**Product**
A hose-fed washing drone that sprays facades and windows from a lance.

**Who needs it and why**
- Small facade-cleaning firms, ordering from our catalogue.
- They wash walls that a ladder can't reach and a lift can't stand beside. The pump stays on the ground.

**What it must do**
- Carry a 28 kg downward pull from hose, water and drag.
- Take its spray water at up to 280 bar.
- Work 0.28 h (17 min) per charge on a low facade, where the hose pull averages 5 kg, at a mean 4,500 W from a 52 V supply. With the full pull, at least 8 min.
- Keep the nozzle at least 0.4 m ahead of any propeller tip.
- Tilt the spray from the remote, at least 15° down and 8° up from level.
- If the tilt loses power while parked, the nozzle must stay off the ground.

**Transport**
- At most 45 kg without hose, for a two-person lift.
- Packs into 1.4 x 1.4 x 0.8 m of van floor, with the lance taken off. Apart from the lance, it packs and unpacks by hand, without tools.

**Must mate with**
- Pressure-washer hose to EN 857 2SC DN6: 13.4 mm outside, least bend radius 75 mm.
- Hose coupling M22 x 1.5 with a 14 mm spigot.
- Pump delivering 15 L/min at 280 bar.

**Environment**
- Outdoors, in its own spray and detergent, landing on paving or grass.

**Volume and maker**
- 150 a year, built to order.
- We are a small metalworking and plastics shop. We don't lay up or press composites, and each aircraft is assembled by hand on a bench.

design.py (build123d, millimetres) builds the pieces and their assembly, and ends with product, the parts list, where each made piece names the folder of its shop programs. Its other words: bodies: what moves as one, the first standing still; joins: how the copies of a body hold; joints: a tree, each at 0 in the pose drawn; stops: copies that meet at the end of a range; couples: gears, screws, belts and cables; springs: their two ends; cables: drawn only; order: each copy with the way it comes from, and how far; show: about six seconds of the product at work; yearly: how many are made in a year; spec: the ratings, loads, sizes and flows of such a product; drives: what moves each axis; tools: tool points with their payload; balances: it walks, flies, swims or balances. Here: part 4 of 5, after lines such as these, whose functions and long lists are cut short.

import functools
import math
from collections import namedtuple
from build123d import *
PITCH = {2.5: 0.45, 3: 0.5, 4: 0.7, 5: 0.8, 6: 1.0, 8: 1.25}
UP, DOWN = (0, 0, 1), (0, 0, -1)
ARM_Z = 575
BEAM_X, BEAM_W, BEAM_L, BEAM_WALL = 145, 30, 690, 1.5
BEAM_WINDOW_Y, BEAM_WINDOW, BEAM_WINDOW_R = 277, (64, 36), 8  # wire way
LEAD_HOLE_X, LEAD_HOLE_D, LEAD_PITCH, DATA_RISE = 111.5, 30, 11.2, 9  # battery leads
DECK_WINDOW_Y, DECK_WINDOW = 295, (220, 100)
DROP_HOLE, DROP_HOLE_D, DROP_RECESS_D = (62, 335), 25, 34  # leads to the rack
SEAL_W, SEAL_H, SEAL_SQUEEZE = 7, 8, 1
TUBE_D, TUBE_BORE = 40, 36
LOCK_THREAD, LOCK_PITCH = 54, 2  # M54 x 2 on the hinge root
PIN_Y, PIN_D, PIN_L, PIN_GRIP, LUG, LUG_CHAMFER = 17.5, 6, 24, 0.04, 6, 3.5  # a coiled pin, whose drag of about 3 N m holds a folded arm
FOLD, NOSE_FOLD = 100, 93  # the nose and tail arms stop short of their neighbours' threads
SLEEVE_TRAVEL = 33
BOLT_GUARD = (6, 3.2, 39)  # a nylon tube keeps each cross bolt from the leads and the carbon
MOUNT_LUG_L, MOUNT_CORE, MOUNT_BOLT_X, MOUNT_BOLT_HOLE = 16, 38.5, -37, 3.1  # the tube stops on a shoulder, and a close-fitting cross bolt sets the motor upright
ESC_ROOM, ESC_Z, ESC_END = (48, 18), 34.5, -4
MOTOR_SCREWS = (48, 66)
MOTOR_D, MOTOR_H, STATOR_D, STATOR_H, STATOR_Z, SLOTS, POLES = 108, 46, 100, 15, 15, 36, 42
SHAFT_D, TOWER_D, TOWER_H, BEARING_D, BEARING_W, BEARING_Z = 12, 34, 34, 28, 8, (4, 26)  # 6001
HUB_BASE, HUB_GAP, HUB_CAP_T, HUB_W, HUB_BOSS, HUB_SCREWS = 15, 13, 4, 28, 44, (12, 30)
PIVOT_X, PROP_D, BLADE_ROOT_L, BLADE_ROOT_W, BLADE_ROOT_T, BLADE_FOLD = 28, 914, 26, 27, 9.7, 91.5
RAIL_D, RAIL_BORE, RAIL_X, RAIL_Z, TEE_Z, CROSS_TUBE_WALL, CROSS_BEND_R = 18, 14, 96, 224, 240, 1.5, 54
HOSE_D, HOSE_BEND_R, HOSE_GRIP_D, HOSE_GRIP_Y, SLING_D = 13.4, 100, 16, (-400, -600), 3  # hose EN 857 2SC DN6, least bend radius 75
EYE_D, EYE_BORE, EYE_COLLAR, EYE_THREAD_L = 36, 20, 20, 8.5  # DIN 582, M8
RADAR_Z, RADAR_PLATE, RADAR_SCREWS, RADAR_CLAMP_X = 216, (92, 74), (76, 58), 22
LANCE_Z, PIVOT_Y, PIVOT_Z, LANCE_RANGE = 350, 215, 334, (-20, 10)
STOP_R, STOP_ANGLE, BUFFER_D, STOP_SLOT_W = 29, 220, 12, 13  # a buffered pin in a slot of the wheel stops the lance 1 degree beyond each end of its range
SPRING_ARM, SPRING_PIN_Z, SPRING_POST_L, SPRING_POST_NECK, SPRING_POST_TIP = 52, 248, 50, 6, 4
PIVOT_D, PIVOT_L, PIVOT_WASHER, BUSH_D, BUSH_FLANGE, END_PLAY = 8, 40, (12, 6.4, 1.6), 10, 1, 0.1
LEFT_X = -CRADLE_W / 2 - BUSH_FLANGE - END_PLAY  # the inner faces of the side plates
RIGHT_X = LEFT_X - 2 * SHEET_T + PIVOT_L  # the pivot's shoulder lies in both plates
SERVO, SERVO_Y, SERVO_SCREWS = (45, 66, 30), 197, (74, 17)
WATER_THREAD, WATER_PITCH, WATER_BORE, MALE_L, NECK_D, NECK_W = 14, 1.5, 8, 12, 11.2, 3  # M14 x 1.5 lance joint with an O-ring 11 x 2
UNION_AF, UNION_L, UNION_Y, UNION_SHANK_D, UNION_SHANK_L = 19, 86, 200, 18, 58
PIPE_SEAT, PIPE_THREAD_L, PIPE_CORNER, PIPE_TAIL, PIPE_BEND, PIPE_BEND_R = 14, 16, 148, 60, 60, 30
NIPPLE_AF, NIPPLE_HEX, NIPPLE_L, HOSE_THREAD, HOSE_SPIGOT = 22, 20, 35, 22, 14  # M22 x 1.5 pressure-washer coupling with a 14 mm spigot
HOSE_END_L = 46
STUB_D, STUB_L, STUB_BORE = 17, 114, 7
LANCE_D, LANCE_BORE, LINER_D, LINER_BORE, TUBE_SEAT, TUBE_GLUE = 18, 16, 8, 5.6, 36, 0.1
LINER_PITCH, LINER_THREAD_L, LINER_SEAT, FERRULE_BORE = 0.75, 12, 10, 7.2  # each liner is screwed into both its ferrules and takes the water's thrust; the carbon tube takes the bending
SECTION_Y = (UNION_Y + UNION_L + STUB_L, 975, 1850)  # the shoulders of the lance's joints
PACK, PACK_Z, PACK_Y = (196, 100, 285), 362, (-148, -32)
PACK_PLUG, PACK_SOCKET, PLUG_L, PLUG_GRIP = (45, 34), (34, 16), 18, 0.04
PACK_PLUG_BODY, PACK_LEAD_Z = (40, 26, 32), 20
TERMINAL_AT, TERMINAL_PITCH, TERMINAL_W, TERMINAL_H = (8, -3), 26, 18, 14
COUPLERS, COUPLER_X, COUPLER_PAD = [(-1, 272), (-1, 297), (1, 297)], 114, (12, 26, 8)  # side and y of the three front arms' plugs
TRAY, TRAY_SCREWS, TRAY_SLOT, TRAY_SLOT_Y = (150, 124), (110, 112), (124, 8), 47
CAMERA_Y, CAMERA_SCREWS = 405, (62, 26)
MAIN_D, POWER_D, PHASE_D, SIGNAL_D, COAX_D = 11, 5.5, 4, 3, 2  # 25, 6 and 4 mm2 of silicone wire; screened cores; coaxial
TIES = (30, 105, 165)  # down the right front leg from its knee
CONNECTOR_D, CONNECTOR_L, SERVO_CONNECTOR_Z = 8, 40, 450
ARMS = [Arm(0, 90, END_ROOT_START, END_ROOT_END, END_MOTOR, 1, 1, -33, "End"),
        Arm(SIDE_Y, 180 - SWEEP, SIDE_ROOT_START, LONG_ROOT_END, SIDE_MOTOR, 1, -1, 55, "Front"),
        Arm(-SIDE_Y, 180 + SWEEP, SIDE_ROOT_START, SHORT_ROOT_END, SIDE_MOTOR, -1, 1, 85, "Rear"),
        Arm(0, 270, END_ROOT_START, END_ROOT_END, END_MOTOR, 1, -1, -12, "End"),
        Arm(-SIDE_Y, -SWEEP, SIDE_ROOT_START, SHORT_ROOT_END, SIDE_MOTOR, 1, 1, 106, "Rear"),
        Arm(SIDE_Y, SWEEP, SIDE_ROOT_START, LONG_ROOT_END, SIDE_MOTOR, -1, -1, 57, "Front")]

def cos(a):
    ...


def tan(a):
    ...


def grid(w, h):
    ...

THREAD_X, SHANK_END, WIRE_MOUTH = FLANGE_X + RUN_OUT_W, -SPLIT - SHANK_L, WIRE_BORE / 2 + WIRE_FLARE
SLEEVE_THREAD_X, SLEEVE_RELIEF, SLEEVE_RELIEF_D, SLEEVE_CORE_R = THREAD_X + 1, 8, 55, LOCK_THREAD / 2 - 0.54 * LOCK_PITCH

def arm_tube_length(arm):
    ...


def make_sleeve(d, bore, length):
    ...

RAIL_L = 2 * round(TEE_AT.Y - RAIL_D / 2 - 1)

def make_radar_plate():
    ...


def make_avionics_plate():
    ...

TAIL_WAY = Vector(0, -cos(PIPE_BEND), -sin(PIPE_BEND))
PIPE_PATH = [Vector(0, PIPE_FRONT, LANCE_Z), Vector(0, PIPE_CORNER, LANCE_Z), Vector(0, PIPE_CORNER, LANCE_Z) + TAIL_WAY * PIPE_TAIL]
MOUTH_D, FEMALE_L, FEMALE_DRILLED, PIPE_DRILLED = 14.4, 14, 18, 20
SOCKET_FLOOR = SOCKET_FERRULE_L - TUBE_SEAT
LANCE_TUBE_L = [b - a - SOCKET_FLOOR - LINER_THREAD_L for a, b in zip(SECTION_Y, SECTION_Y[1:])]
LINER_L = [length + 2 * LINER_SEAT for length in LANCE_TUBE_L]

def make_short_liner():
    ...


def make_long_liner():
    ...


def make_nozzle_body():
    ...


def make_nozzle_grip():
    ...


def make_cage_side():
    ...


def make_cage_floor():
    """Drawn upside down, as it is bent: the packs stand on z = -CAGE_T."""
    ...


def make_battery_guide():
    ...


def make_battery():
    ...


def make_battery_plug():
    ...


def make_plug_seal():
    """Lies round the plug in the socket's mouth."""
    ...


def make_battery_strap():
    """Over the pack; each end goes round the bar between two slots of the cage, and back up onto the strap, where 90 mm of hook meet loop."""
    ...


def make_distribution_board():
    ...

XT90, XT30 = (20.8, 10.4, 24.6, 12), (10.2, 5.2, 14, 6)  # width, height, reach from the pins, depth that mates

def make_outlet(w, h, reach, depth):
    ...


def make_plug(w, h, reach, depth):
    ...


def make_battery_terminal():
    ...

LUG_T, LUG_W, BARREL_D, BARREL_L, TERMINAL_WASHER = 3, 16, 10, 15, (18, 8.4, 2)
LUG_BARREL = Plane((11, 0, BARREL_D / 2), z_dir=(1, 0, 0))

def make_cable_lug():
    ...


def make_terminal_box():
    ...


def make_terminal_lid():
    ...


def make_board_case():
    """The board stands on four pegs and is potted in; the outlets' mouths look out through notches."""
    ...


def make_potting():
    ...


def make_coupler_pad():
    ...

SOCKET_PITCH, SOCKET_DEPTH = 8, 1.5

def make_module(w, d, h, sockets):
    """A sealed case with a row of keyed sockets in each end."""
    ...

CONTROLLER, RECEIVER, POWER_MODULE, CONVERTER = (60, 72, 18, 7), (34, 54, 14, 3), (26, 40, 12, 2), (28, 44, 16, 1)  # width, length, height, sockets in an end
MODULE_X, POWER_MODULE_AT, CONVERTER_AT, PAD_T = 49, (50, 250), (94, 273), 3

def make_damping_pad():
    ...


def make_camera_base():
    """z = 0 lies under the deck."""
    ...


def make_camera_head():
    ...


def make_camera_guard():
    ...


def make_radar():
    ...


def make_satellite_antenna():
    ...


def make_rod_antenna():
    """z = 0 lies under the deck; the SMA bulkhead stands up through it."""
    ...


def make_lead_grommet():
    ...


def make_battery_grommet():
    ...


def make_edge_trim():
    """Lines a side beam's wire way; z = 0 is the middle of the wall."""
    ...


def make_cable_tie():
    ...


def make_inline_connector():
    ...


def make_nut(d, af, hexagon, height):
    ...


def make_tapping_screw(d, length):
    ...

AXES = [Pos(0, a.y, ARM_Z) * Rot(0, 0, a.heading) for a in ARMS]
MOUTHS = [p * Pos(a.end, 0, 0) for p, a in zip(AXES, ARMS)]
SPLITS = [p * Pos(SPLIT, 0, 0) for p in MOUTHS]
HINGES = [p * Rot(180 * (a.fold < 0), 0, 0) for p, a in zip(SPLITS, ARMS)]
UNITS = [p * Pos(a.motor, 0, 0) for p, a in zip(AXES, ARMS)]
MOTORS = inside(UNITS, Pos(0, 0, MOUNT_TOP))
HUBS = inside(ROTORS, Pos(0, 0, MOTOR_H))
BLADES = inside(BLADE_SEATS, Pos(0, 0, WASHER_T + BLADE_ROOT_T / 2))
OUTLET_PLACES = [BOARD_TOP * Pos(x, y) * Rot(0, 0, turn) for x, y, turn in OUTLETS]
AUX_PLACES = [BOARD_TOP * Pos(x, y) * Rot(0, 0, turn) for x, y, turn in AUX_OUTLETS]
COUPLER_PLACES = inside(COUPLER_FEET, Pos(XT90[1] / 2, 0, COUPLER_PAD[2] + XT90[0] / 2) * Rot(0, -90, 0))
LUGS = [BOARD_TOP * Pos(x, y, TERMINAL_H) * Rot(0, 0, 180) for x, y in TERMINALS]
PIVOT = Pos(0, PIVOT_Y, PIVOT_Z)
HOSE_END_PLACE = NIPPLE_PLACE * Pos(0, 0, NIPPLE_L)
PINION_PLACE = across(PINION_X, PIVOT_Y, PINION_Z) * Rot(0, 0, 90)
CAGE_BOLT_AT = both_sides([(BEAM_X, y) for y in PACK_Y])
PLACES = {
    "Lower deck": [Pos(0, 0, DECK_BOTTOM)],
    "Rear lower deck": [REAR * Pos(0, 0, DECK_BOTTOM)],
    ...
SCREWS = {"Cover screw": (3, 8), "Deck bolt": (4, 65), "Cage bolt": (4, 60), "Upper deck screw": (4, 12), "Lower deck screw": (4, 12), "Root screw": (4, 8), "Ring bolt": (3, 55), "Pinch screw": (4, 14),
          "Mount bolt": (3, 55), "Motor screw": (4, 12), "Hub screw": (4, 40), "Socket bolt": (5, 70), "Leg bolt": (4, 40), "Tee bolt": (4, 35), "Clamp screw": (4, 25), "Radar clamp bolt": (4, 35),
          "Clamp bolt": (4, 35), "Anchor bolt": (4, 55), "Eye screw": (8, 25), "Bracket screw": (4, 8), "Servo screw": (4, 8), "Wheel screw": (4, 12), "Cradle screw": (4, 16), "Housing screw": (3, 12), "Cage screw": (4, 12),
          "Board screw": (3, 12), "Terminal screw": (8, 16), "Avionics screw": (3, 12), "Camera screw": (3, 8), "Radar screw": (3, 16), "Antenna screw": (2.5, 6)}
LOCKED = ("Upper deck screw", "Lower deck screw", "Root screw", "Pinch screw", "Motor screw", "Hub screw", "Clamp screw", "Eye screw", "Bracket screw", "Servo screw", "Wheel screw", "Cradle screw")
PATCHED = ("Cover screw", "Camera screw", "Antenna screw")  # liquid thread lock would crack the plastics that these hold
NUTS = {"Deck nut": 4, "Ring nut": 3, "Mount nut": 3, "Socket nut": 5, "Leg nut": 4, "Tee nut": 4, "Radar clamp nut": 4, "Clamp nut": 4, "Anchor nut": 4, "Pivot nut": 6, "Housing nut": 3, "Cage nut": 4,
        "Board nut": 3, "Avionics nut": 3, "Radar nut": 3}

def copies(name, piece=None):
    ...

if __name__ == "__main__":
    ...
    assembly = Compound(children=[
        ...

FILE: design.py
        *copies("Short lance tube", make_sleeve(LANCE_D, LANCE_BORE, LANCE_TUBE_L[0])),  # Short lance tube
        *copies("Long lance tube", make_sleeve(LANCE_D, LANCE_BORE, LANCE_TUBE_L[1])),  # Long lance tube
        *copies("Short liner", make_short_liner()),  # Short liner
        *copies("Long liner", make_long_liner()),  # Long liner
        *copies("Nozzle body", make_nozzle_body()),  # Nozzle body
        *copies("Nozzle grip", make_nozzle_grip()),  # Nozzle grip
        *copies("Cage side", make_cage_side()),  # Cage side
        *copies("Cage floor", make_cage_floor()),  # Cage floor
        *copies("Battery guide", make_battery_guide()),  # Battery guide
        *copies("Cage screw"),  # Cage screw
        *copies("Cage nut"),  # Cage nut
        *copies("Battery", make_battery()),  # Battery
        *copies("Battery plug", make_battery_plug()),  # Battery plug
        *copies("Plug seal", make_plug_seal()),  # Plug seal
        *copies("Battery strap", make_battery_strap()),  # Battery strap
        *copies("Distribution board", make_distribution_board()),  # Distribution board
        *copies("Board case", make_board_case()),  # Board case
        *copies("Potting", make_potting()),  # Potting
        *copies("Board screw"),  # Board screw
        *copies("Board nut"),  # Board nut
        *copies("Motor outlet", make_outlet(*XT90)),  # Motor outlet
        *copies("Motor coupler", make_outlet(*XT90)),  # Motor coupler
        *copies("Coupler pad", make_coupler_pad()),  # Coupler pad
        *copies("Motor plug", make_plug(*XT90)),  # Motor plug
        *copies("Auxiliary outlet", make_outlet(*XT30)),  # Auxiliary outlet
        *copies("Auxiliary plug", make_plug(*XT30)),  # Auxiliary plug
        *copies("Battery terminal", make_battery_terminal()),  # Battery terminal
        *copies("Cable lug", make_cable_lug()),  # Cable lug
        *copies("Terminal washer", make_sleeve(*TERMINAL_WASHER)),  # Terminal washer
        *copies("Terminal screw"),  # Terminal screw
        *copies("Terminal box", make_terminal_box()),  # Terminal box
        *copies("Terminal lid", make_terminal_lid()),  # Terminal lid
        *copies("Lid screw", make_tapping_screw(2.9, 16)),  # Lid screw
        *copies("Battery grommet", make_battery_grommet()),  # Battery grommet
        *copies("Lead grommet", make_lead_grommet()),  # Lead grommet
        *copies("Edge trim", make_edge_trim()),  # Edge trim
        *copies("Cable tie", make_cable_tie()),  # Cable tie
        *copies("Inline connector", make_inline_connector()),  # Inline connector
        *copies("Power module", make_module(*POWER_MODULE)),  # Power module
        *copies("Servo converter", make_module(*CONVERTER)),  # Servo converter
        *copies("Avionics plate", make_avionics_plate()),  # Avionics plate
        *copies("Avionics screw"),  # Avionics screw
        *copies("Avionics nut"),  # Avionics nut
        *copies("Damping pad", make_damping_pad()),  # Damping pad
        *copies("Flight controller", make_module(*CONTROLLER)),  # Flight controller
        *copies("Radio receiver", make_module(*RECEIVER)),  # Radio receiver
        *copies("Satellite receiver", make_module(*RECEIVER)),  # Satellite receiver
        *copies("Camera base", make_camera_base()),  # Camera base
        *copies("Camera head", make_camera_head()),  # Camera head
        *copies("Camera guard", make_camera_guard()),  # Camera guard
        *copies("Camera screw"),  # Camera screw
        *copies("Radar plate", make_radar_plate()),  # Radar plate
        *copies("Radar", make_radar()),  # Radar
        *copies("Radar screw"),  # Radar screw
        *copies("Radar nut"),  # Radar nut
        *copies("Satellite antenna", make_satellite_antenna()),  # Satellite antenna
        *copies("Antenna screw"),  # Antenna screw
        *copies("Rod antenna", make_rod_antenna()),  # Rod antenna
        *copies("Antenna nut", make_nut(6, 10, 3.2, 3.2)),  # Antenna nut
    ])


# ================================================================ the product: pieces
ALU, CARBON, BLACK, STEEL = "#1c1d20 anodised aluminium", "#202124 plastic", "black plastic", "stainless steel"
LAMINATE = "phenolic laminate"


def made(material, finish, *names):
    return {name: {"folder": name.lower().replace(" ", "_"), "material": material, "finish": finish} for name in names}


def bought(name, material, finish, grams=None, **more):
    return {"bought": name, "material": material, "finish": finish, **({"grams": grams} if grams else {}), **more}


def carbon_tube(d, bore, length, lining=""):
    return bought(f"woven carbon-fibre tube {d} x {bore}{lining}, cut to {length:g}", "carbon fibre", CARBON, round(1.55e-3 * math.pi / 4 * (d * d - bore * bore) * length))


def thread(male, d, start, end, pitch=None):
    return {"male": male, "d": d, "pitch": pitch or PITCH[d], "from": list(start), "to": list(end)}


def tapped(d, points, z0, z1):
    return [thread(False, d, (*p, z0), (*p, z1)) for p in points]


def water_thread(male, z0, z1):
    return thread(male, WATER_THREAD, (0, 0, z0), (0, 0, z1), WATER_PITCH)


def liner_thread(male, z0, z1):
    return thread(male, LINER_D, (0, 0, z0), (0, 0, z1), LINER_PITCH)


MOTOR = "brushless outrunner motor, stator 100 x 15, 100 rpm/V, 52 V, 80 A peak, sealed"
SERVO_NAME = "sealed servo 12 V 8 A, 150 kg cm, with potentiometer"
BATTERY = "hard-cased lithium battery 7S 25.9 V 28 Ah, sealed to IP65, with protection board, thermistor and a charge gauge on isolated CAN"
BATTERY_PLUG = "sealed anti-spark battery plug, two poles and four signal pins, 250 A, 500 A peak"
CAMERA = "pilot's camera 12 V 2 W with clear guard"
NOZZLE = "adjustable fan nozzle, 280 bar, M14 x 1.5"
SHOULDER_THREAD = [thread(True, 6, (0, 0, -2.6), (0, 0, -11))]
FEMALE_END, PIPE_SOCKET = water_thread(False, NECK_W, FEMALE_L), water_thread(False, 0, PIPE_THREAD_L)

PIECES = {
    **made(LAMINATE, CARBON, "Lower deck", "Rear lower deck", "Upper deck", "Left side plate", "Right side plate", "Radar plate", "Avionics plate"),
    **made("aluminium 7075-T6", ALU, "Payload plate"),
    **made("aluminium 6063-T6", ALU, "Side beam", "Cross beam", "Front cross beam", "End root tube", "Front root tube", "Rear root tube", "Motor mount", "Angle bracket"),
    **made("aluminium 6061-T6", ALU, "Cover post", "Lock sleeve", "Propeller hub", "Hub cap", "Leg socket", "Tube clamp", "Radar clamp half", "Anchor bar", "Lance cradle"),
    **made("aluminium 7075-T6", ALU, "Hinge root", "Hinge knuckle", "Nose knuckle"),
    **made("aluminium 6061-T6", "black paint", "Landing frame", "Cross tube"),
    **made("aluminium 5052-H32", ALU, "Cage side", "Cage floor"),
    **made("aluminium 6061-T6", "aluminium", "Beam spacer", "Anchor spacer", "Eye spacer"),
    **made("aluminium 7075-T6", "aluminium", "Gear wheel"),
    **made("stainless steel 420", STEEL, "Pinion", "Lance stub", "Plug ferrule", "Tip ferrule"),
    **made("stainless steel 303", STEEL, "Socket ferrule"),
    **made("stainless steel 304", STEEL, "Swing pipe", "Short liner", "Long liner"),
    **made("spring steel", "zinc steel", "Balance spring"),
    **made("brass C360", "brass", "Inlet nipple", "Outlet union"),
    **made("ASA", "#f2d200 plastic", "Cover"),
    **made("acetal (POM)", BLACK, "Stop ring", "Battery guide"),
    **made("ASA", BLACK, "Lamp cap", "Drive housing"),
    **made("PA6-GF30", BLACK, "Leg tee half", "Rail tee half"),
    **made("PA12", BLACK, "Board case", "Terminal box", "Terminal lid"),
    **made("rubber EPDM", "dark grey rubber", "Foot pad"),
    **made("FR4", "green plastic", "Distribution board"),
    **{name: {"bought": f"ISO4762 M{d}x{length}" + " with thread lock" * (name in LOCKED) + " with nylon patch" * (name in PATCHED), "finish": STEEL} for name, (d, length) in SCREWS.items()},
    **{name: {"bought": f"ISO10511 M{d}", "finish": STEEL} for name, d in NUTS.items()},
    "Hinge pin": bought(f"coiled spring pin {PIN_D} x {PIN_L}, heavy duty, stainless, ISO 8748", "stainless steel 420", STEEL, 4),
    "Spring post": bought(f"grooved pin with neck {PIVOT_D} x {SPRING_POST_L}, stainless, DIN 1469 C", "stainless steel 303", STEEL, 19),
    "Hose eye": bought("eye nut M8, 140 kg, stainless A2, DIN 582", "stainless steel 304", STEEL, 42, threads=tapped(8, [(0, 0)], 0, EYE_THREAD_L)),
    "Lid screw": {"bought": "TAPPING 2.9x16", "finish": STEEL},
    "Bolt guard": bought("nylon tube {:g} x {:g}, cut to {:g}".format(*BOLT_GUARD), "PA6", BLACK),
    "Stop buffer": bought(f"polyurethane tube {BUFFER_D} x {PIVOT_D}, 95 Shore A, cut to {RIGHT_X - LEFT_X:g}", "TPU", BLACK),
    "Cover seal": bought(f"self-adhesive hollow rubber seal {SEAL_W} x {SEAL_H}, cut to 400", "rubber EPDM", "black rubber", 9),
    "Potting": bought("clear two-part polyurethane potting resin, 60 ml", "resin", "clear"),
    "Coupler pad": bought("self-adhesive foam block 12 x 26 x 8", "foam", "grey foam", 0.5),
    "Set screw": {"bought": "ISO4026 M4x6 with thread lock"},
    "Disc spring": bought("disc spring DIN 2093 C, 16 x 8.2 x 0.4, 154 N, stainless", "stainless spring steel 301", STEEL, 0.47, flexible=True),
    "Pivot washer": {"bought": "ISO7089 M6", "finish": STEEL},
    "Antenna nut": {"bought": "ISO4035 M6x0.75 with thread lock"},
    "Sleeve O-ring": {"bought": "ORING 40x2", "material": "rubber NBR"},
    "Hose O-ring": {"bought": "ORING 10x2", "material": "rubber NBR"},
    "Lance O-ring": {"bought": "ORING 11x2", "material": "rubber NBR"},  # 90 Shore A, as is that of the hose
    "Friction washer": bought("plastic washer M8, 8.4 x 24 x 2, nylon", "PA6", BLACK),
    "Blade screw": bought("shoulder screw 8 x 20, M6, ISO 7379, 12.9, zinc flake, with thread lock", "alloy steel 42CrMo4", "zinc steel", threads=SHOULDER_THREAD),
    "Pivot screw": bought("shoulder screw 8 x 40, M6, ISO 7379, 12.9, zinc flake", "alloy steel 42CrMo4", "zinc steel", threads=SHOULDER_THREAD),
    "Pivot bush": bought("flanged plain bush 8 x 10 x 7.5, flange 15, plastic", "acetal (POM)", "dark grey plastic"),
    "Battery grommet": bought("rubber grommet for a 30 mm hole, 30 x 24, 2 mm panel", "rubber EPDM", "black rubber", 4, flexible=True),
    "Lead grommet": bought("rubber grommet for a 25 mm hole, 25 x 19, 2 mm panel", "rubber EPDM", "black rubber", 3, flexible=True),
    "Edge trim": bought("rubber edge trim for 1.5 mm sheet, cut to 186", "rubber EPDM", "black rubber", 2, flexible=True),
    "Cable tie": bought("cable tie 3.6 x 140, nylon, 180 N", "PA6", BLACK, 0.7, flexible=True),
    "Inline connector": bought("sealed inline connector, four poles, 2 A, moulded onto its lead", "PA6", BLACK, 3),
    **{f"{a.kind} arm tube": carbon_tube(TUBE_D, TUBE_BORE, arm_tube_length(a), " with a glass inner ply") for a in ARMS[:3]},
    "Rail": carbon_tube(RAIL_D, RAIL_BORE, RAIL_L),
    "Short lance tube": carbon_tube(LANCE_D, LANCE_BORE, LANCE_TUBE_L[0]),
    "Long lance tube": carbon_tube(LANCE_D, LANCE_BORE, LANCE_TUBE_L[1]),
    "Motor base": bought(MOTOR, "aluminium 6061-T6", ALU, 110, threads=tapped(4, grid(*MOTOR_SCREWS), 0, 9)),
    "Motor stator": bought(MOTOR, "electrical steel M270-35A", "steel", 330),
    "Motor winding": bought(MOTOR, "copper", "copper", 150),
    "Motor bearing": bought(MOTOR, "stainless steel 420", STEEL, 20),
    "Motor rotor": bought(MOTOR, "aluminium 6061-T6", ALU, 165, threads=tapped(4, grid(*HUB_SCREWS), MOTOR_H, TOWER_H + 2)),
    "Motor magnets": bought(MOTOR, "steel", "steel", 70),
    "Speed controller": bought("potted brushless speed controller 52 V 80 A, with a 12 V lamp output", "aluminium 6061-T6", ALU, 110),
    "Red lamp": bought("sealed LED position lamp 12 V 1 W, red", "PC", "#d8261c plastic", 12),
    "Green lamp": bought("sealed LED position lamp 12 V 1 W, green", "PC", "#25d97a plastic", 12),
    "Propeller blade CCW": bought("folding propeller blade 36 x 9 inch, anticlockwise, carbon-filled nylon", "PA6-GF30", BLACK, 105),
    "Propeller blade CW": bought("folding propeller blade 36 x 9 inch, clockwise, carbon-filled nylon", "PA6-GF30", BLACK, 105),
    "Servo case": bought(SERVO_NAME, "aluminium 6061-T6", ALU, 195, threads=tapped(4, [(SERVO_Y - PIVOT_Y + y, z) for y, z in grid(*SERVO_SCREWS)], 0, 7)),
    "Servo shaft": bought(SERVO_NAME, "stainless steel 303", STEEL, 15),
    "Servo plug": bought("XT60 panel socket with signal pins and its angled plug, 30 A", "PA6", BLACK, 10),
    "Hose end": bought("hose coupling M22 x 1.5, 14 mm spigot, 280 bar", "brass C360", BLACK, 85, threads=[thread(False, HOSE_THREAD, (0, 0, -11), (0, 0, 0), WATER_PITCH)]),
    "Nozzle body": bought(NOZZLE, "brass C360", "brass", 130, threads=[FEMALE_END]),
    "Nozzle grip": bought(NOZZLE, "PP", BLACK, 33),
    "Battery": bought(BATTERY, "PC", "#d9dadc plastic", 5400),
    "Battery plug": bought(BATTERY_PLUG, "PA6", BLACK, 50),
    "Plug seal": bought(BATTERY_PLUG, "rubber EPDM", "black rubber", 0.5),
    "Battery strap": bought("hook-and-loop webbing strap 25 mm", "webbing", "black fabric", 12, flexible=True),
    "Motor outlet": bought("XT90PW-M board connector, two poles, 90 A", "PA6", "yellow plastic", 8),
    "Motor coupler": bought("XT90-M cable connector, two poles, 90 A", "PA6", "yellow plastic", 8),
    "Motor plug": bought("XT90-F plug, two poles, 90 A", "PA6", "yellow plastic", 8),
    "Auxiliary outlet": bought("XT30PW-F board connector, two poles, 30 A", "PA6", "yellow plastic", 2),
    "Auxiliary plug": bought("XT30-M plug, two poles, 30 A", "PA6", "yellow plastic", 2),
    "Battery terminal": bought("solder-in power terminal M8, 49 pins, 500 A", "brass C360", "tin", 33, threads=tapped(8, [(0, 0)], TERMINAL_H, 0)),
    "Cable lug": bought("tubular cable lug 25 mm2, M8", "copper", "tin", 11),
    "Terminal washer": bought("conical spring washer M8, 8.4 x 18 x 2, DIN 6796", "stainless spring steel 301", STEEL, 3.1),
    "Power module": bought("potted power module 52 V to 5 V 3 A and 12 V 1 A, with voltage sensor and CAN", "aluminium 6061-T6", ALU, 25),
    "Servo converter": bought("potted converter 52 V to 12 V 10 A, current-limited", "aluminium 6061-T6", ALU, 45),
    "Damping pad": bought("self-adhesive damping foam pad 3 mm", "foam", "grey foam", 2),
    "Flight controller": bought("sealed flight controller 5 V 3 W with two supply inputs, gyroscopes, barometer and compass", "aluminium 6061-T6", "dark grey paint", 90),
    "Radio receiver": bought("radio receiver and video link 12 V 5 W", "aluminium 6061-T6", ALU, 45),
    "Satellite receiver": bought("two-antenna satellite receiver 5 V 2 W", "aluminium 6061-T6", ALU, 40),
    "Camera base": bought(CAMERA, "PC", BLACK, 55, threads=tapped(3, grid(*CAMERA_SCREWS), 0, -8)),
    "Camera head": bought(CAMERA, "PC", BLACK, 25),
    "Camera guard": bought(CAMERA, "PC", "clear", 12),
    "Radar": bought("24 GHz distance radar 12 V 2 W, CAN", "PC", BLACK, 95),
    "Satellite antenna": bought("helical satellite antenna with flange", "PC", BLACK, 30),
    "Rod antenna": bought("2.4 GHz rod antenna with bulkhead socket", "TPU", BLACK, 15, threads=[thread(True, 6, (0, 0, 0), (0, 0, 10), 0.75)]),
}
PIECES["Hinge root"]["threads"] = [thread(True, LOCK_THREAD, (THREAD_X, 0, 0), (0, 0, 0), LOCK_PITCH)]
PIECES["Lock sleeve"]["threads"] = [thread(False, LOCK_THREAD, (SLEEVE_THREAD_X, 0, 0), (0, 0, 0), LOCK_PITCH)]
PIECES["Swing pipe"]["threads"] = [thread(True, WATER_THREAD, end, end + way * PIPE_THREAD_L, WATER_PITCH) for end, way in [(PIPE_PATH[0], Vector(0, -1, 0)), (PIPE_PATH[-1], -TAIL_WAY)]]
PIECES["Outlet union"]["threads"] = [PIPE_SOCKET, water_thread(False, UNION_L - NECK_W, UNION_L - FEMALE_L)]
PIECES["Inlet nipple"]["threads"] = [PIPE_SOCKET, thread(True, HOSE_THREAD, (0, 0, NIPPLE_HEX + NECK_W), (0, 0, NIPPLE_L), WATER_PITCH)]
PIECES["Lance stub"]["threads"] = [water_thread(True, -NECK_W, -MALE_L), water_thread(True, STUB_L + NECK_W, STUB_L + MALE_L)]
PIECES["Socket ferrule"]["threads"] = [FEMALE_END, liner_thread(False, SOCKET_FLOOR, SOCKET_FLOOR - LINER_THREAD_L)]
PIECES["Plug ferrule"]["threads"] = PIECES["Tip ferrule"]["threads"] = [water_thread(True, NECK_W, MALE_L), liner_thread(False, -LINER_THREAD_L, 0)]
PIECES["Short liner"]["threads"], PIECES["Long liner"]["threads"] = [[liner_thread(True, 0, LINER_THREAD_L), liner_thread(True, end, end - LINER_THREAD_L)] for end in LINER_L]


# ================================================================ the product: bodies, joints and joins
def every(*names):
    return [f"{name}-{k + 1}" for name in names for k in range(len(PLACES[name]))]


def place_of(copy):
    name, number = copy.rsplit("-", 1)
    return PLACES[name][int(number) - 1]


def near(frame, *names, reach=130):
    """The copies of these pieces that lie at one place."""
    return [c for c in every(*names) if (place_of(c).position - frame.position).length < reach]


def xyz(v):
    return [round(c, 4) + 0.0 for c in v]


def axis(frame, x=0, y=0, z=0):
    return xyz((frame * Pos(x, y, z)).position - frame.position)


ARM_TUBES, BLADE_NAMES, LAMP_NAMES = ("End arm tube", "Front arm tube", "Rear arm tube"), ("Propeller blade CCW", "Propeller blade CW"), ("Red lamp", "Green lamp")
ROOT_TUBES = ("End root tube", "Front root tube", "Rear root tube")
MOTOR_FIXED, MOTOR_TURNING = ("Motor base", "Motor stator", "Motor winding", "Motor bearing"), ("Motor rotor", "Motor magnets")
LANCE_PIECES = ("Lance cradle", "Gear wheel", "Wheel screw", "Cradle screw", "Pivot bush", "Swing pipe", "Inlet nipple", "Hose end", "Hose O-ring", "Outlet union", "Lance stub", "Lance O-ring",
                "Socket ferrule", "Plug ferrule", "Tip ferrule", "Short lance tube", "Long lance tube", "Short liner", "Long liner", "Spring post", "Nozzle body")
SECTIONS = [("Short", "Socket ferrule-1", "Plug ferrule-1"), ("Long", "Socket ferrule-2", "Tip ferrule-1")]
KNUCKLES = [near(hinge, "Nose knuckle", "Hinge knuckle")[0] for hinge in HINGES]
UNLOCKED = 360 * SLEEVE_TRAVEL / LOCK_PITCH
SPLAY = {"End": 0, "Front": 25, "Rear": -8}  # the blades of two arms that lie side by side are turned away from each other
STOWED = {joint: angle for n, a in enumerate(ARMS, 1) for joint, angle in  # the blades are laid along their arms before these fold
          [(f"blade pivot {n}a", 86), (f"blade pivot {n}b", -86), (f"rotor {n}", (a.heading - a.blades + a.fold * SPLAY[a.kind] + 270) % 360 - 180)]}

BODIES = {"frame": every("Lower deck"), "lance": every(*LANCE_PIECES), "pinion": every("Pinion", "Servo shaft", "Set screw"), "nozzle grip": every("Nozzle grip")}
JOINTS = [{"name": "lance pitch", "type": "hinge", "on": "frame", "moves": "lance", "at": xyz(PIVOT.position), "axis": [1, 0, 0], "range": list(LANCE_RANGE)},
          {"name": "servo", "type": "hinge", "on": "frame", "moves": "pinion", "at": xyz(PINION_PLACE.position), "axis": [1, 0, 0]},
          {"name": "fan width", "type": "hinge", "on": "lance", "moves": "nozzle grip", "at": [0, SECTION_Y[2] + 70, LANCE_Z], "axis": [0, 1, 0],
           "holds_by": ["Nozzle grip-1", "Nozzle body-1"]}]  # the bought nozzle's grip turns between stops inside it
DRIVES = [{"joint": "lance pitch", "by": ["Servo case-1", "Servo shaft-1"], "rated": 14, "peak": 42, "speed": 90}]  # no brake: without power the balance spring keeps the lance about level
STOPS = [{"joint": "lance pitch", "at": end + beyond, "between": ["Gear wheel-1", "Stop buffer-1"]} for end, beyond in zip(LANCE_RANGE, (-1, 1))]
JOINS = [*[[c, "Lance cradle-1", "press"] for c in every("Pivot bush", "Spring post")], ["Lance cradle-1", "Outlet union-1", "clamp"], ["Servo plug-1", "Drive housing-1", "glue"],
         *[[c, end, "glue"] for c, end in [("Swing pipe-1", "Outlet union-1"), ("Swing pipe-1", "Inlet nipple-1"), ("Lance stub-1", "Socket ferrule-1")]],  # threads set in anaerobic sealant
         *[[f"{size} liner-1", ferrule, "glue"] for size, *ferrules in SECTIONS for ferrule in ferrules],  # the same
         *[[ferrule, f"{size} lance tube-1", "glue"] for size, *ferrules in SECTIONS for ferrule in ferrules],
         *[[pad, f"Landing frame-{k // 2 + 1}", "press"] for k, pad in enumerate(every("Foot pad"))],
         *[[clamp, tube, "clamp"] for clamp, tube in zip(every("Tube clamp"), ["Rail-1"] * 2 + ["Rail-2"] * 2)],
         *[[c, "Distribution board-1", "solder"] for c in every("Motor outlet", "Auxiliary outlet", "Battery terminal")],
         *[[c, "Potting-1", "glue"] for c in every("Board case", "Distribution board", "Terminal box")],
         *[[seal, deck, "glue"] for seal, deck in zip(every("Cover seal"), every("Upper deck"))],
         *[[strap, side, "tie"] for strap in every("Battery strap") for side in every("Cage side")],
         *[[plug, socket, "press"] for plug, socket in zip(every("Motor plug", "Auxiliary plug", "Battery plug"), every("Motor outlet", "Motor coupler", "Auxiliary outlet", "Battery"))],
         *[[c, panel, "snap"] for c, panel in zip(every("Battery grommet", "Lead grommet"), ["Cross beam-1", "Cross beam-1", "Lower deck-1"])],
         *[[c, f"Side beam-{k // 2 + 1}", "snap"] for k, c in enumerate(every("Edge trim"))], *[[c, "Landing frame-1", "tie"] for c in every("Cable tie")],
         *[[c, "Lower deck-1", "glue"] for c in every("Power module", "Servo converter", "Coupler pad")],
         *[[c, pad, "glue"] for c, pad in zip(every("Flight controller", "Motor coupler"), every("Damping pad", "Coupler pad"))],
         *[[c, "Avionics plate-1", "glue"] for c in every("Damping pad", "Radio receiver", "Satellite receiver")]]

for k, arm in enumerate(ARMS):
    n, split_at, unit = k + 1, SPLITS[k], UNITS[k]
    tube, lamp = near(split_at, *ARM_TUBES)[0], near(unit, *LAMP_NAMES)[0]
    neighbour = {f"lock {n + 1}": UNLOCKED, f"fold {n + 1}": FOLD} if arm.kind == "End" else {}  # the side arms fold first
    fold, halves = NOSE_FOLD if arm.kind == "End" else FOLD, [KNUCKLES[k], f"Hinge root-{n}"]
    BODIES[f"arm {n}"] = ([KNUCKLES[k]] + near(split_at, "Stop ring", "Ring bolt", "Ring nut", "Bolt guard", *ARM_TUBES)
                          + near(unit, "Motor mount", "Pinch screw", "Mount bolt", "Mount nut", "Bolt guard", "Speed controller", "Lamp cap", *LAMP_NAMES, "Motor screw", *MOTOR_FIXED))
    BODIES[f"sleeve {n}"] = [f"Lock sleeve-{n}", f"Sleeve O-ring-{n}"]
    BODIES[f"propeller {n}"] = near(HUBS[k], *MOTOR_TURNING, "Propeller hub", "Hub cap", "Hub screw", "Friction washer", "Disc spring", "Blade screw")
    JOINTS += [{"name": f"fold {n}", "type": "hinge", "on": "frame", "moves": f"arm {n}", "at": xyz((HINGES[k] * Pos(0, PIN_Y, 0)).position), "axis": axis(HINGES[k], z=1),
                "range": [0, fold], "after": {**STOWED, **neighbour, f"lock {n}": UNLOCKED}, "holds_by": [f"Hinge pin-{n}", KNUCKLES[k]]},
               {"name": f"lock {n}", "type": "screw", "on": f"arm {n}", "moves": f"sleeve {n}", "at": xyz(split_at.position), "axis": axis(split_at, x=1), "pitch": LOCK_PITCH,
                "range": [0, UNLOCKED], "comes_out": True, "holds_by": [f"Sleeve O-ring-{n}", tube]},  # it leaves its thread but stays on the arm
               {"name": f"rotor {n}", "type": "hinge", "on": f"arm {n}", "moves": f"propeller {n}", "at": xyz(MOTORS[k].position), "axis": [0, 0, 1]}]
    DRIVES += [{"joint": f"rotor {n}", "by": [f"Motor stator-{n}", f"Motor rotor-{n}"], "rated": 4.5, "peak": 7, "speed": 24600}]
    STOPS += [{"joint": f"fold {n}", "at": fold, "between": halves},
              {"joint": f"fold {n}", "at": 0, "between": halves},
              {"joint": f"lock {n}", "at": UNLOCKED, "between": [f"Lock sleeve-{n}", f"Stop ring-{n}"]},
              {"joint": f"lock {n}", "at": 0, "between": [f"Lock sleeve-{n}", KNUCKLES[k]]}]
    JOINS += [[f"Hinge pin-{n}", f"Hinge root-{n}", "press"], [tube, KNUCKLES[k], "glue"], [f"Motor mount-{n}", tube, "clamp"],
              [f"Speed controller-{n}", f"Motor mount-{n}", "glue"], [f"Lamp cap-{n}", f"Motor mount-{n}", "glue"], [lamp, f"Lamp cap-{n}", "glue"]]
    for j, letter in enumerate("ab"):
        blade = near(BLADES[2 * k + j], *BLADE_NAMES, reach=1)[0]
        BODIES[f"blade {n}{letter}"] = [blade]
        JOINTS += [{"name": f"blade pivot {n}{letter}", "type": "hinge", "on": f"propeller {n}", "moves": f"blade {n}{letter}", "at": xyz(BLADES[2 * k + j].position), "axis": [0, 0, 1],
                    "range": [-BLADE_FOLD, BLADE_FOLD], "holds_by": [f"Disc spring-{4 * k + 2 * j + 1}", blade]}]
        STOPS += [{"joint": f"blade pivot {n}{letter}", "at": s * BLADE_FOLD, "between": [blade, f"Propeller hub-{n}"]} for s in (1, -1)]


# ================================================================ the product: order of assembly
def put(copies, way=UP, travel=60):
    return [{"put": [copies] if isinstance(copies, str) else copies, "from": xyz(way), "travel": travel}]


def first(*copies):
    return [{"put": list(copies)}]


def fit(copies, travel=None, sign=1):
    """Each copy goes in along its own axis, as a screw or a nut does; those that come the same way share a step."""
    steps = {}
    for copy in copies:
        length = SCREWS.get(copy.rsplit("-", 1)[0], (0, 14))[1]
        steps.setdefault((tuple(axis(place_of(copy), z=sign)), travel or length + 2), []).append(copy)
    return [step for (way, far), group in steps.items() for step in put(group, way, far)]


def aside(name, steps, way=UP, travel=60):
    return [{"group": name, "steps": steps}, *put("@" + name, way, travel)]


def threaded_on(copies, tube):
    return [{"put": [copy], "along": tube} for copy in copies]


def some(name, *numbers):
    return [f"{name}-{n}" for n in numbers]


RIGHT, LEFT, AHEAD, ASTERN = (1, 0, 0), (-1, 0, 0), (0, 1, 0), (0, -1, 0)
CAGE_BOLTS = len(CAGE_BOLT_AT)
hinge_screws = lambda k: near(MOUTHS[k], "Upper deck screw", "Lower deck screw", "Root screw", reach=40)
HINGE_SCREWS = [c for k in range(len(ARMS)) for c in hinge_screws(k)]
ARM_PLUGS = some("Motor plug", 7, 8, 2, 1, 3, 9)  # each is soldered to its arm's leads on the bench, goes in through the root tube, and is reached through the deck's window
plug_in = lambda plugs: [step for c in plugs for step in put(c, axis(place_of(c), y=1), 14)]

BOARD_STEPS = (first("Board case-1") + aside("board", first("Distribution board-1") + put(every("Motor outlet", "Auxiliary outlet", "Battery terminal"), travel=15))
               + put("Terminal box-1", travel=20) + [{"put": ["Potting-1"], "in_place": "poured"}])
BODY_STEPS = (  # the leads in the side beams are laid with their plugs on, before the spacers go in
    first(*every("Lower deck", "Rear lower deck")) + put("Lead grommet-1", travel=10) + put(every("Power module", "Servo converter", "Coupler pad")) + put(every("Motor coupler"))
    + aside("potted board", BOARD_STEPS) + fit(every("Board screw")) + fit(every("Board nut")) + plug_in([c for c in every("Motor plug", "Auxiliary plug") if c not in ARM_PLUGS])
    + put(every("Cable lug"), travel=15) + put(every("Terminal washer"), travel=15) + fit(every("Terminal screw")) + put("Terminal lid-1", travel=20) + fit(every("Lid screw"), 18)
    + put(every("Rod antenna"), DOWN, 15) + fit(every("Antenna nut"))
    + [step for n in (1, 2) for step in aside(f"side beam {n}", first(f"Side beam-{n}") + fit(some("Edge trim", 2 * n - 1, 2 * n), 10))]
    + put(every(*ROOT_TUBES, "Cover post")) + put(every("Beam spacer")) + put("Front cross beam-1") + aside("rear cross beam", first("Cross beam-1") + fit(every("Battery grommet"), 10))
    + aside("front deck", first("Upper deck-1") + put("Avionics plate-1") + fit(every("Avionics screw")) + fit(every("Avionics nut"))
            + put(every("Damping pad", "Radio receiver", "Satellite receiver")) + put("Flight controller-1"))
    + put("Upper deck-2") + fit(every("Deck bolt")) + fit(every("Deck nut")[:-CAGE_BOLTS])
    + fit([c for c in every("Upper deck screw", "Lower deck screw") if c not in HINGE_SCREWS])
    + put(every("Leg socket"), DOWN) + fit(every("Socket bolt")) + fit(every("Socket nut"))
    + aside("cage", first("Cage floor-1") + put("Cage side-1", RIGHT) + put("Cage side-2", LEFT) + put(every("Battery guide"), UP, 240) + fit(every("Cage screw")) + fit(every("Cage nut")), UP, 280)
    + fit(every("Cage bolt")) + fit(every("Deck nut")[-CAGE_BOLTS:]))

SWING_STEPS = (first("Lance cradle-1") + put("Spring post-1", ASTERN, 20) + fit(every("Pivot bush"), 10) + put("Gear wheel-1", RIGHT, 20) + fit(every("Wheel screw"))
               + put("Outlet union-1", AHEAD, 50) + put("Swing pipe-1", ASTERN, 30) + put("Inlet nipple-1", TAIL_WAY, 16) + fit(every("Cradle screw")))
DRIVE_STEPS = (first("Right side plate-1") + put(every("Servo case", "Servo shaft"), RIGHT, 30) + fit(every("Servo screw")) + put("Pinion-1", LEFT, 25) + fit(every("Set screw"))
               + put(some("Angle bracket", 4, 5, 6), RIGHT, 10) + fit(some("Bracket screw", 10, 11, 12))
               + aside("swing", SWING_STEPS, LEFT, 40) + put("Stop buffer-1", LEFT, 40) + [{"put": ["Balance spring-1"], "path": [[0, 0, 1.1], [0, -5.7, 0], [0, 0, -5], [-40, 0, 0]]}]
               + aside("left plate", first("Left side plate-1") + put(some("Angle bracket", 1, 2, 3), RIGHT, 10) + fit(some("Bracket screw", 7, 8, 9)), LEFT, 30)
               + fit(every("Pivot screw"), 55) + fit(every("Pivot washer")) + fit(every("Pivot nut")))
PAYLOAD_STEPS = (first("Payload plate-1") + aside("drive", DRIVE_STEPS) + fit(every("Bracket screw")[:6])
                 + [{"group": "housing", "steps": first("Drive housing-1") + put("Servo plug-1", AHEAD, 15)}, {"put": ["@housing"], "path": [[0, 0, 5], [0, 17, 0], [0, 0, 160]]}]
                 + fit(every("Housing screw")) + fit(every("Housing nut")))
ANCHOR_STEPS = (first("Anchor bar-1") + put("Eye spacer-1", RIGHT, 100) + put("Anchor spacer-1", RIGHT, 20) + put("Anchor spacer-2", LEFT, 20)
                + fit(every("Eye screw")) + fit(every("Hose eye")))
RACK_STEPS = (first("Cross tube-1") + put(some("Rail tee half", 6, 8), DOWN)
              + [step for n in (1, 2) for step in aside(f"rail {n}", first(f"Rail-{n}") + put(f"Tube clamp-{2 * n}", AHEAD, 70) + put(f"Tube clamp-{2 * n - 1}", ASTERN, 350))]
              + put(some("Rail tee half", 2, 4), DOWN) + put("Cross tube-2") + put(every("Rail tee half")[::2]) + fit(every("Tee bolt")[4:]) + fit(every("Tee nut")[4:])
              + fit(every("Radar clamp half"), 15) + put("Radar plate-1", AHEAD) + fit(every("Radar clamp bolt")) + fit(every("Radar clamp nut"))
              + put("Radar-1", AHEAD) + fit(every("Radar screw")) + fit(every("Radar nut"))
              + aside("payload", PAYLOAD_STEPS) + fit(every("Clamp screw", "Clamp bolt", "Anchor bolt")) + fit(every("Clamp nut"))
              + aside("anchor", ANCHOR_STEPS, DOWN, 35) + fit(every("Anchor nut")))
GEAR_STEPS = ([step for n in (1, 2) for step in aside(f"leg {n}", first(f"Landing frame-{n}") + threaded_on(some("Foot pad", 2 * n - 1, 2 * n), f"Landing frame-{n}"), DOWN)]
              + fit(every("Leg bolt")[:4]) + fit(every("Leg nut")[:4])
              + aside("rack", RACK_STEPS, DOWN, 400) + fit(every("Leg tee half")[::2], 20) + fit(every("Leg tee half")[1::2], 20)
              + fit(every("Leg bolt")[4:] + every("Tee bolt")[:4]) + fit(every("Leg nut")[4:] + every("Tee nut")[:4]))


def through_window(plug):
    """Down through the deck's window, beside the avionics plate or over the board, and into its socket."""
    out = Vector(axis(place_of(plug), y=1))
    way = [Vector(0, 12.5, 0), out * -20.5] if place_of(plug).position.Y > 0 else [Vector(0, 0, 14), out * -25]
    return [{"put": [plug], "path": [xyz(move) for move in (out * 14, *way, Vector(0, 0, 120))]}]


def arm_steps(k):
    n, out, unit, hub = k + 1, axis(AXES[k], x=1), UNITS[k], HUBS[k]
    back = [-c for c in out]
    length, joint = arm_tube_length(ARMS[k]), SPLITS[k]
    power_unit = (first(f"Motor mount-{n}") + put(f"Speed controller-{n}", back, 80) + put(near(unit, *MOTOR_FIXED, *MOTOR_TURNING)) + fit(near(unit, "Motor screw"))
                  + put(f"Lamp cap-{n}", out, 10) + put(near(unit, *LAMP_NAMES), out, 15))
    arm = (first(f"Hinge root-{n}") + put(KNUCKLES[k], out, 15) + fit([f"Hinge pin-{n}"], 35) + put(near(joint, *ARM_TUBES), out, 100) + fit(near(joint, "Bolt guard"), 45)
           + aside(f"lock sleeve {n}", first(f"Lock sleeve-{n}") + put(f"Sleeve O-ring-{n}", out, 20), out, length + 50)
           + put(f"Stop ring-{n}", out, length - 40) + fit(near(joint, "Ring bolt")) + fit(near(joint, "Ring nut")) + fit(near(unit, "Bolt guard"), 45)
           + aside(f"power unit {n}", power_unit, out, 100) + fit([f"Mount bolt-{n}"]) + fit([f"Mount nut-{n}"]) + fit(near(unit, "Pinch screw")))
    # Springs, blades and washers are threaded onto the blade screws, which then dowel the cap to the hub.
    blades = (first(f"Hub cap-{n}") + fit(near(hub, "Blade screw"), 35) + put(near(hub, "Disc spring")[1::2], DOWN, 30) + put(near(hub, "Disc spring")[::2], DOWN, 30)
              + put(near(hub, *BLADE_NAMES), DOWN, 30) + put(near(hub, "Friction washer"), DOWN, 20))
    return (aside(f"whole arm {n}", arm, out, 40) + fit(hinge_screws(k)) + through_window(ARM_PLUGS[k])
            + aside(f"whole propeller {n}", first(f"Propeller hub-{n}") + aside(f"blades {n}", blades, UP, 20), UP, 10) + fit(near(hub, "Hub screw")))


def lance_steps(n):
    size, socket, plug = SECTIONS[n - 1]
    section = (first(socket) + put(f"{size} liner-1", AHEAD, 50) + put(f"{size} lance tube-1", AHEAD, LINER_L[n - 1]) + put(plug, AHEAD, 45) + put(f"Lance O-ring-{n + 2}", AHEAD, 15))
    return aside(f"lance section {n}", section, AHEAD, 15)


ORDER = (BODY_STEPS + GEAR_STEPS + [step for k in range(len(ARMS)) for step in arm_steps(k)]
         + put(every("Camera base", "Camera head", "Camera guard"), DOWN) + fit(every("Camera screw"), 65)
         + [{"put": [c], "in_place": "tied"} for c in every("Cable tie")] + put(every("Inline connector"), AHEAD, 20) + put(every("Satellite antenna")) + fit(every("Antenna screw")) + put(every("Cover seal")) + put(every("Cover"), UP, 100) + fit(every("Cover screw"))
         + put(every("Battery"), UP, 260) + [{"put": [c], "in_place": "threaded"} for c in every("Battery strap")] + put(every("Battery plug", "Plug seal"), travel=15)
         + aside("stub", first("Lance stub-1") + put("Lance O-ring-1", ASTERN, 15) + put("Lance O-ring-2", AHEAD, 15), AHEAD, 15)
         + lance_steps(1) + lance_steps(2) + put(every("Nozzle body", "Nozzle grip"), AHEAD, 15)
         + aside("hose coupling", first("Hose end-1") + put("Hose O-ring-1", -TAIL_WAY, 10), TAIL_WAY, 12))


# ================================================================ the product: cables and hose
def lead(d, finish, *corners, radius=None):
    """A cable along straight runs, with a bend of that radius, or of 3.3 diameters, at each corner. A corner lies on the frame, or is (body, point)."""
    bodies, points = zip(*[(c[0], Vector(c[1])) if isinstance(tuple(c)[0], str) else ("frame", Vector(c)) for c in corners])
    ways = [(b - a).normalized() for a, b in zip(points, points[1:])]
    through, radius = [(bodies[0], points[0], ways[0])], radius or 3.3 * d
    for body, corner, before, after in zip(bodies[1:], points[1:], ways, ways[1:]):
        turn = before.get_angle(after)
        if turn < 0.5:
            through += [(body, corner, before)]
        else:
            reach, crown = radius * tan(turn / 2), (after - before).normalized() * radius * (1 / cos(turn / 2) - 1)
            through += [(body, corner - before * reach, before), *[(body, corner + crown, (before + after).normalized())] * (turn > 50), (body, corner + after * reach, after)]
    through += [(bodies[-1], points[-1], ways[-1])]
    return {"d": d, "finish": finish, "through": [[body, xyz(at), xyz(way)] for body, at, way in through]}


def at(frame, x, y, z):
    return (frame * Pos(x, y, z)).position


RED, DARK, GREY = "red rubber", "black rubber", "dark grey rubber"
INNER_LANE, OUTER_LANE = BEAM_X - 8, BEAM_X + 8  # in the side beams, on each side of the spacers
POWER_LANE, POWER_SPREAD, SIGNAL_LANE = (3.2, -6.5), 2.8, 5  # in the arms


def down_the_arm(k, start, level, y, z, turn_x, top):
    """From inside the body, through root, hinge and tube, and back up into the speed controller."""
    arm = f"arm {k + 1}"
    return [at(AXES[k], start, y, level - ARM_Z), at(SPLITS[k], -40, y, z), (arm, at(SPLITS[k], 40, y, z)), (arm, at(UNITS[k], MOUNT_BOLT_X, y, z)),
            *[(arm, at(UNITS[k], x, POWER_SPREAD * y, height)) for x, height in [(turn_x, z), (turn_x, top), (ESC_END, top)]]]


def plug_end(place, size, side):
    w, h, reach, _ = size
    return at(place, side * w / 4, reach + PLUG_L, h / 2)


def through_beam(side, y0, y1, z, lane=INNER_LANE):
    return [(side * lane, y0, z), (side * lane, y1, z)]

def trunk_lead(number, pole):
    """From the board, along a side beam, to a front arm's coupler."""
    side = COUPLERS[number][0]
    start, end = plug_end(OUTLET_PLACES[3 + number], XT90, pole), at(COUPLER_PLACES[number], pole * XT90[0] / 4, -2.5, XT90[1] / 2)
    return lead(POWER_D, RED if pole > 0 else DARK, start, *through_beam(side, start.Y, end.Y, end.Z, OUTER_LANE if number else INNER_LANE), end)


def power_lead(k, pole):
    start, y = plug_end(place_of(ARM_PLUGS[k]), XT90, pole), -pole * POWER_LANE[0]
    if ARMS[k].kind == "Front":
        way, entry = [(math.copysign(42, start.X), start.Y, start.Z)], 42
    elif ARMS[k].kind == "Rear":
        way, entry = [], abs(start.X)
    else:
        way, entry = ([(-y, start.Y, start.Z)], 335) if k == 0 else ([], 380)
    return lead(POWER_D, RED if pole > 0 else DARK, start, *way, *down_the_arm(k, entry, start.Z, y, POWER_LANE[1], 29.5, ESC_Z))


def socket_at(copy, size, number, end):
    _, length, height, sockets = size
    return at(place_of(copy), (number - (sockets + 1) / 2) * SOCKET_PITCH, end * (length / 2 - SOCKET_DEPTH), height / 2)


def from_module(copy, size, number, end, z):
    """Out of a keyed socket in a module on the avionics plate, and down through the plate's slot to that height."""
    start = socket_at(copy, size, number, end)
    slot = (start.X, DECK_WINDOW_Y + end * TRAY_SLOT_Y)
    return [start, (*slot, start.Z)] + [(*slot, z)] * bool(z)


def controller(number, end, z=None):
    return from_module("Flight controller-1", CONTROLLER, number, end, z)


def radio(number, end, z=None):
    return from_module("Radio receiver-1", RECEIVER, number, end, z)


def satellite(number, end, z=None):
    return from_module("Satellite receiver-1", RECEIVER, number, end, z)


def to_power_module(n, side, number, y, z):
    """Forward along a side beam, and down into the module's outer end."""
    end = socket_at(f"Power module-{n}", POWER_MODULE, number, side)
    return [*through_beam(side, y, POWER_MODULE_AT[1] + 4, z), (side * 120, POWER_MODULE_AT[1] + 4, z), end + Vector(side * 12, 0, 0), end]


def rearward(number, side, z, x):
    return [*controller(number, -1, z), (side * 80, BEAM_WINDOW_Y, z), *through_beam(side, BEAM_WINDOW_Y, -298, z), (x, -298, z)]


def dropped(dx, dy, top, bottom):
    return [(DROP_HOLE[0] + dx, DROP_HOLE[1] + dy, z) for z in (top, bottom)]


def battery_lead(pack, pole):
    start = at(PLACES["Battery plug"][pack], PACK_PLUG_BODY[0] / 2, -6.5 * pole, PACK_LEAD_Z)
    return start, (LEAD_HOLE_X - LEAD_PITCH / 2 * pole, start.Y, start.Z)


def main_lead(pack, pole):
    start, (x, y, z) = battery_lead(pack, pole)
    end = at(LUGS[pack] * LUG_BARREL.location, 0, 0, BARREL_L)
    return lead(MAIN_D, RED if pole > 0 else DARK, start, (x, y, z), (x, PACK_Y[pack] + 52, ARM_Z), (x, end.Y, ARM_Z), end)


SIGNAL_Z = ARM_Z + SIGNAL_LANE
SIGNAL_WAYS = [(controller(4, 1, SIGNAL_Z), 368), (controller(1, 1, SIGNAL_Z), 45), (rearward(3, -1, 585, -60), 61),
               (rearward(4, -1, 588.5, 0), 350), (rearward(5, 1, 588.5, 60), 61), (controller(7, 1, SIGNAL_Z), 45)]
PLUG_TOP, RADAR_SIDE = at(PLACES["Servo plug"][0], 0, 18, 8), at(PLACES["Radar"][0], 4.5 - RADAR_SCREWS[0] / 2, 0, 14)
DOWN_THE_LEG = [(TIES[0] - 15, SIGNAL_D), (TIES[0] + 5, SIGNAL_D), (TIES[0] + 15, CONNECTOR_D), (TIES[1] - 15, CONNECTOR_D), (TIES[1] - 5, SIGNAL_D), (TIES[2] + 15, SIGNAL_D)]
AUX_ENDS = [plug_end(place, XT30, 0) for place in AUX_PLACES]
CONVERTER_IN, CONVERTER_OUT = [socket_at("Servo converter-1", CONVERTER, 1, end) for end in (1, -1)]
PACK_DATA = [[at(PLACES["Battery plug"][pack], x, 0, PACK_PLUG_BODY[2] + z) for z in (0, 12)] for pack, x in [(1, -8), (0, -8), (0, 8)]]
HOSE_TAIL, HOSE_Z = at(HOSE_END_PLACE, 0, 0, HOSE_END_L), HOSE_GRIP_D / 2
EYE_SEAT = at(PLACES["Hose eye"][0], 0, 0, (EYE_D + EYE_BORE) / 2)
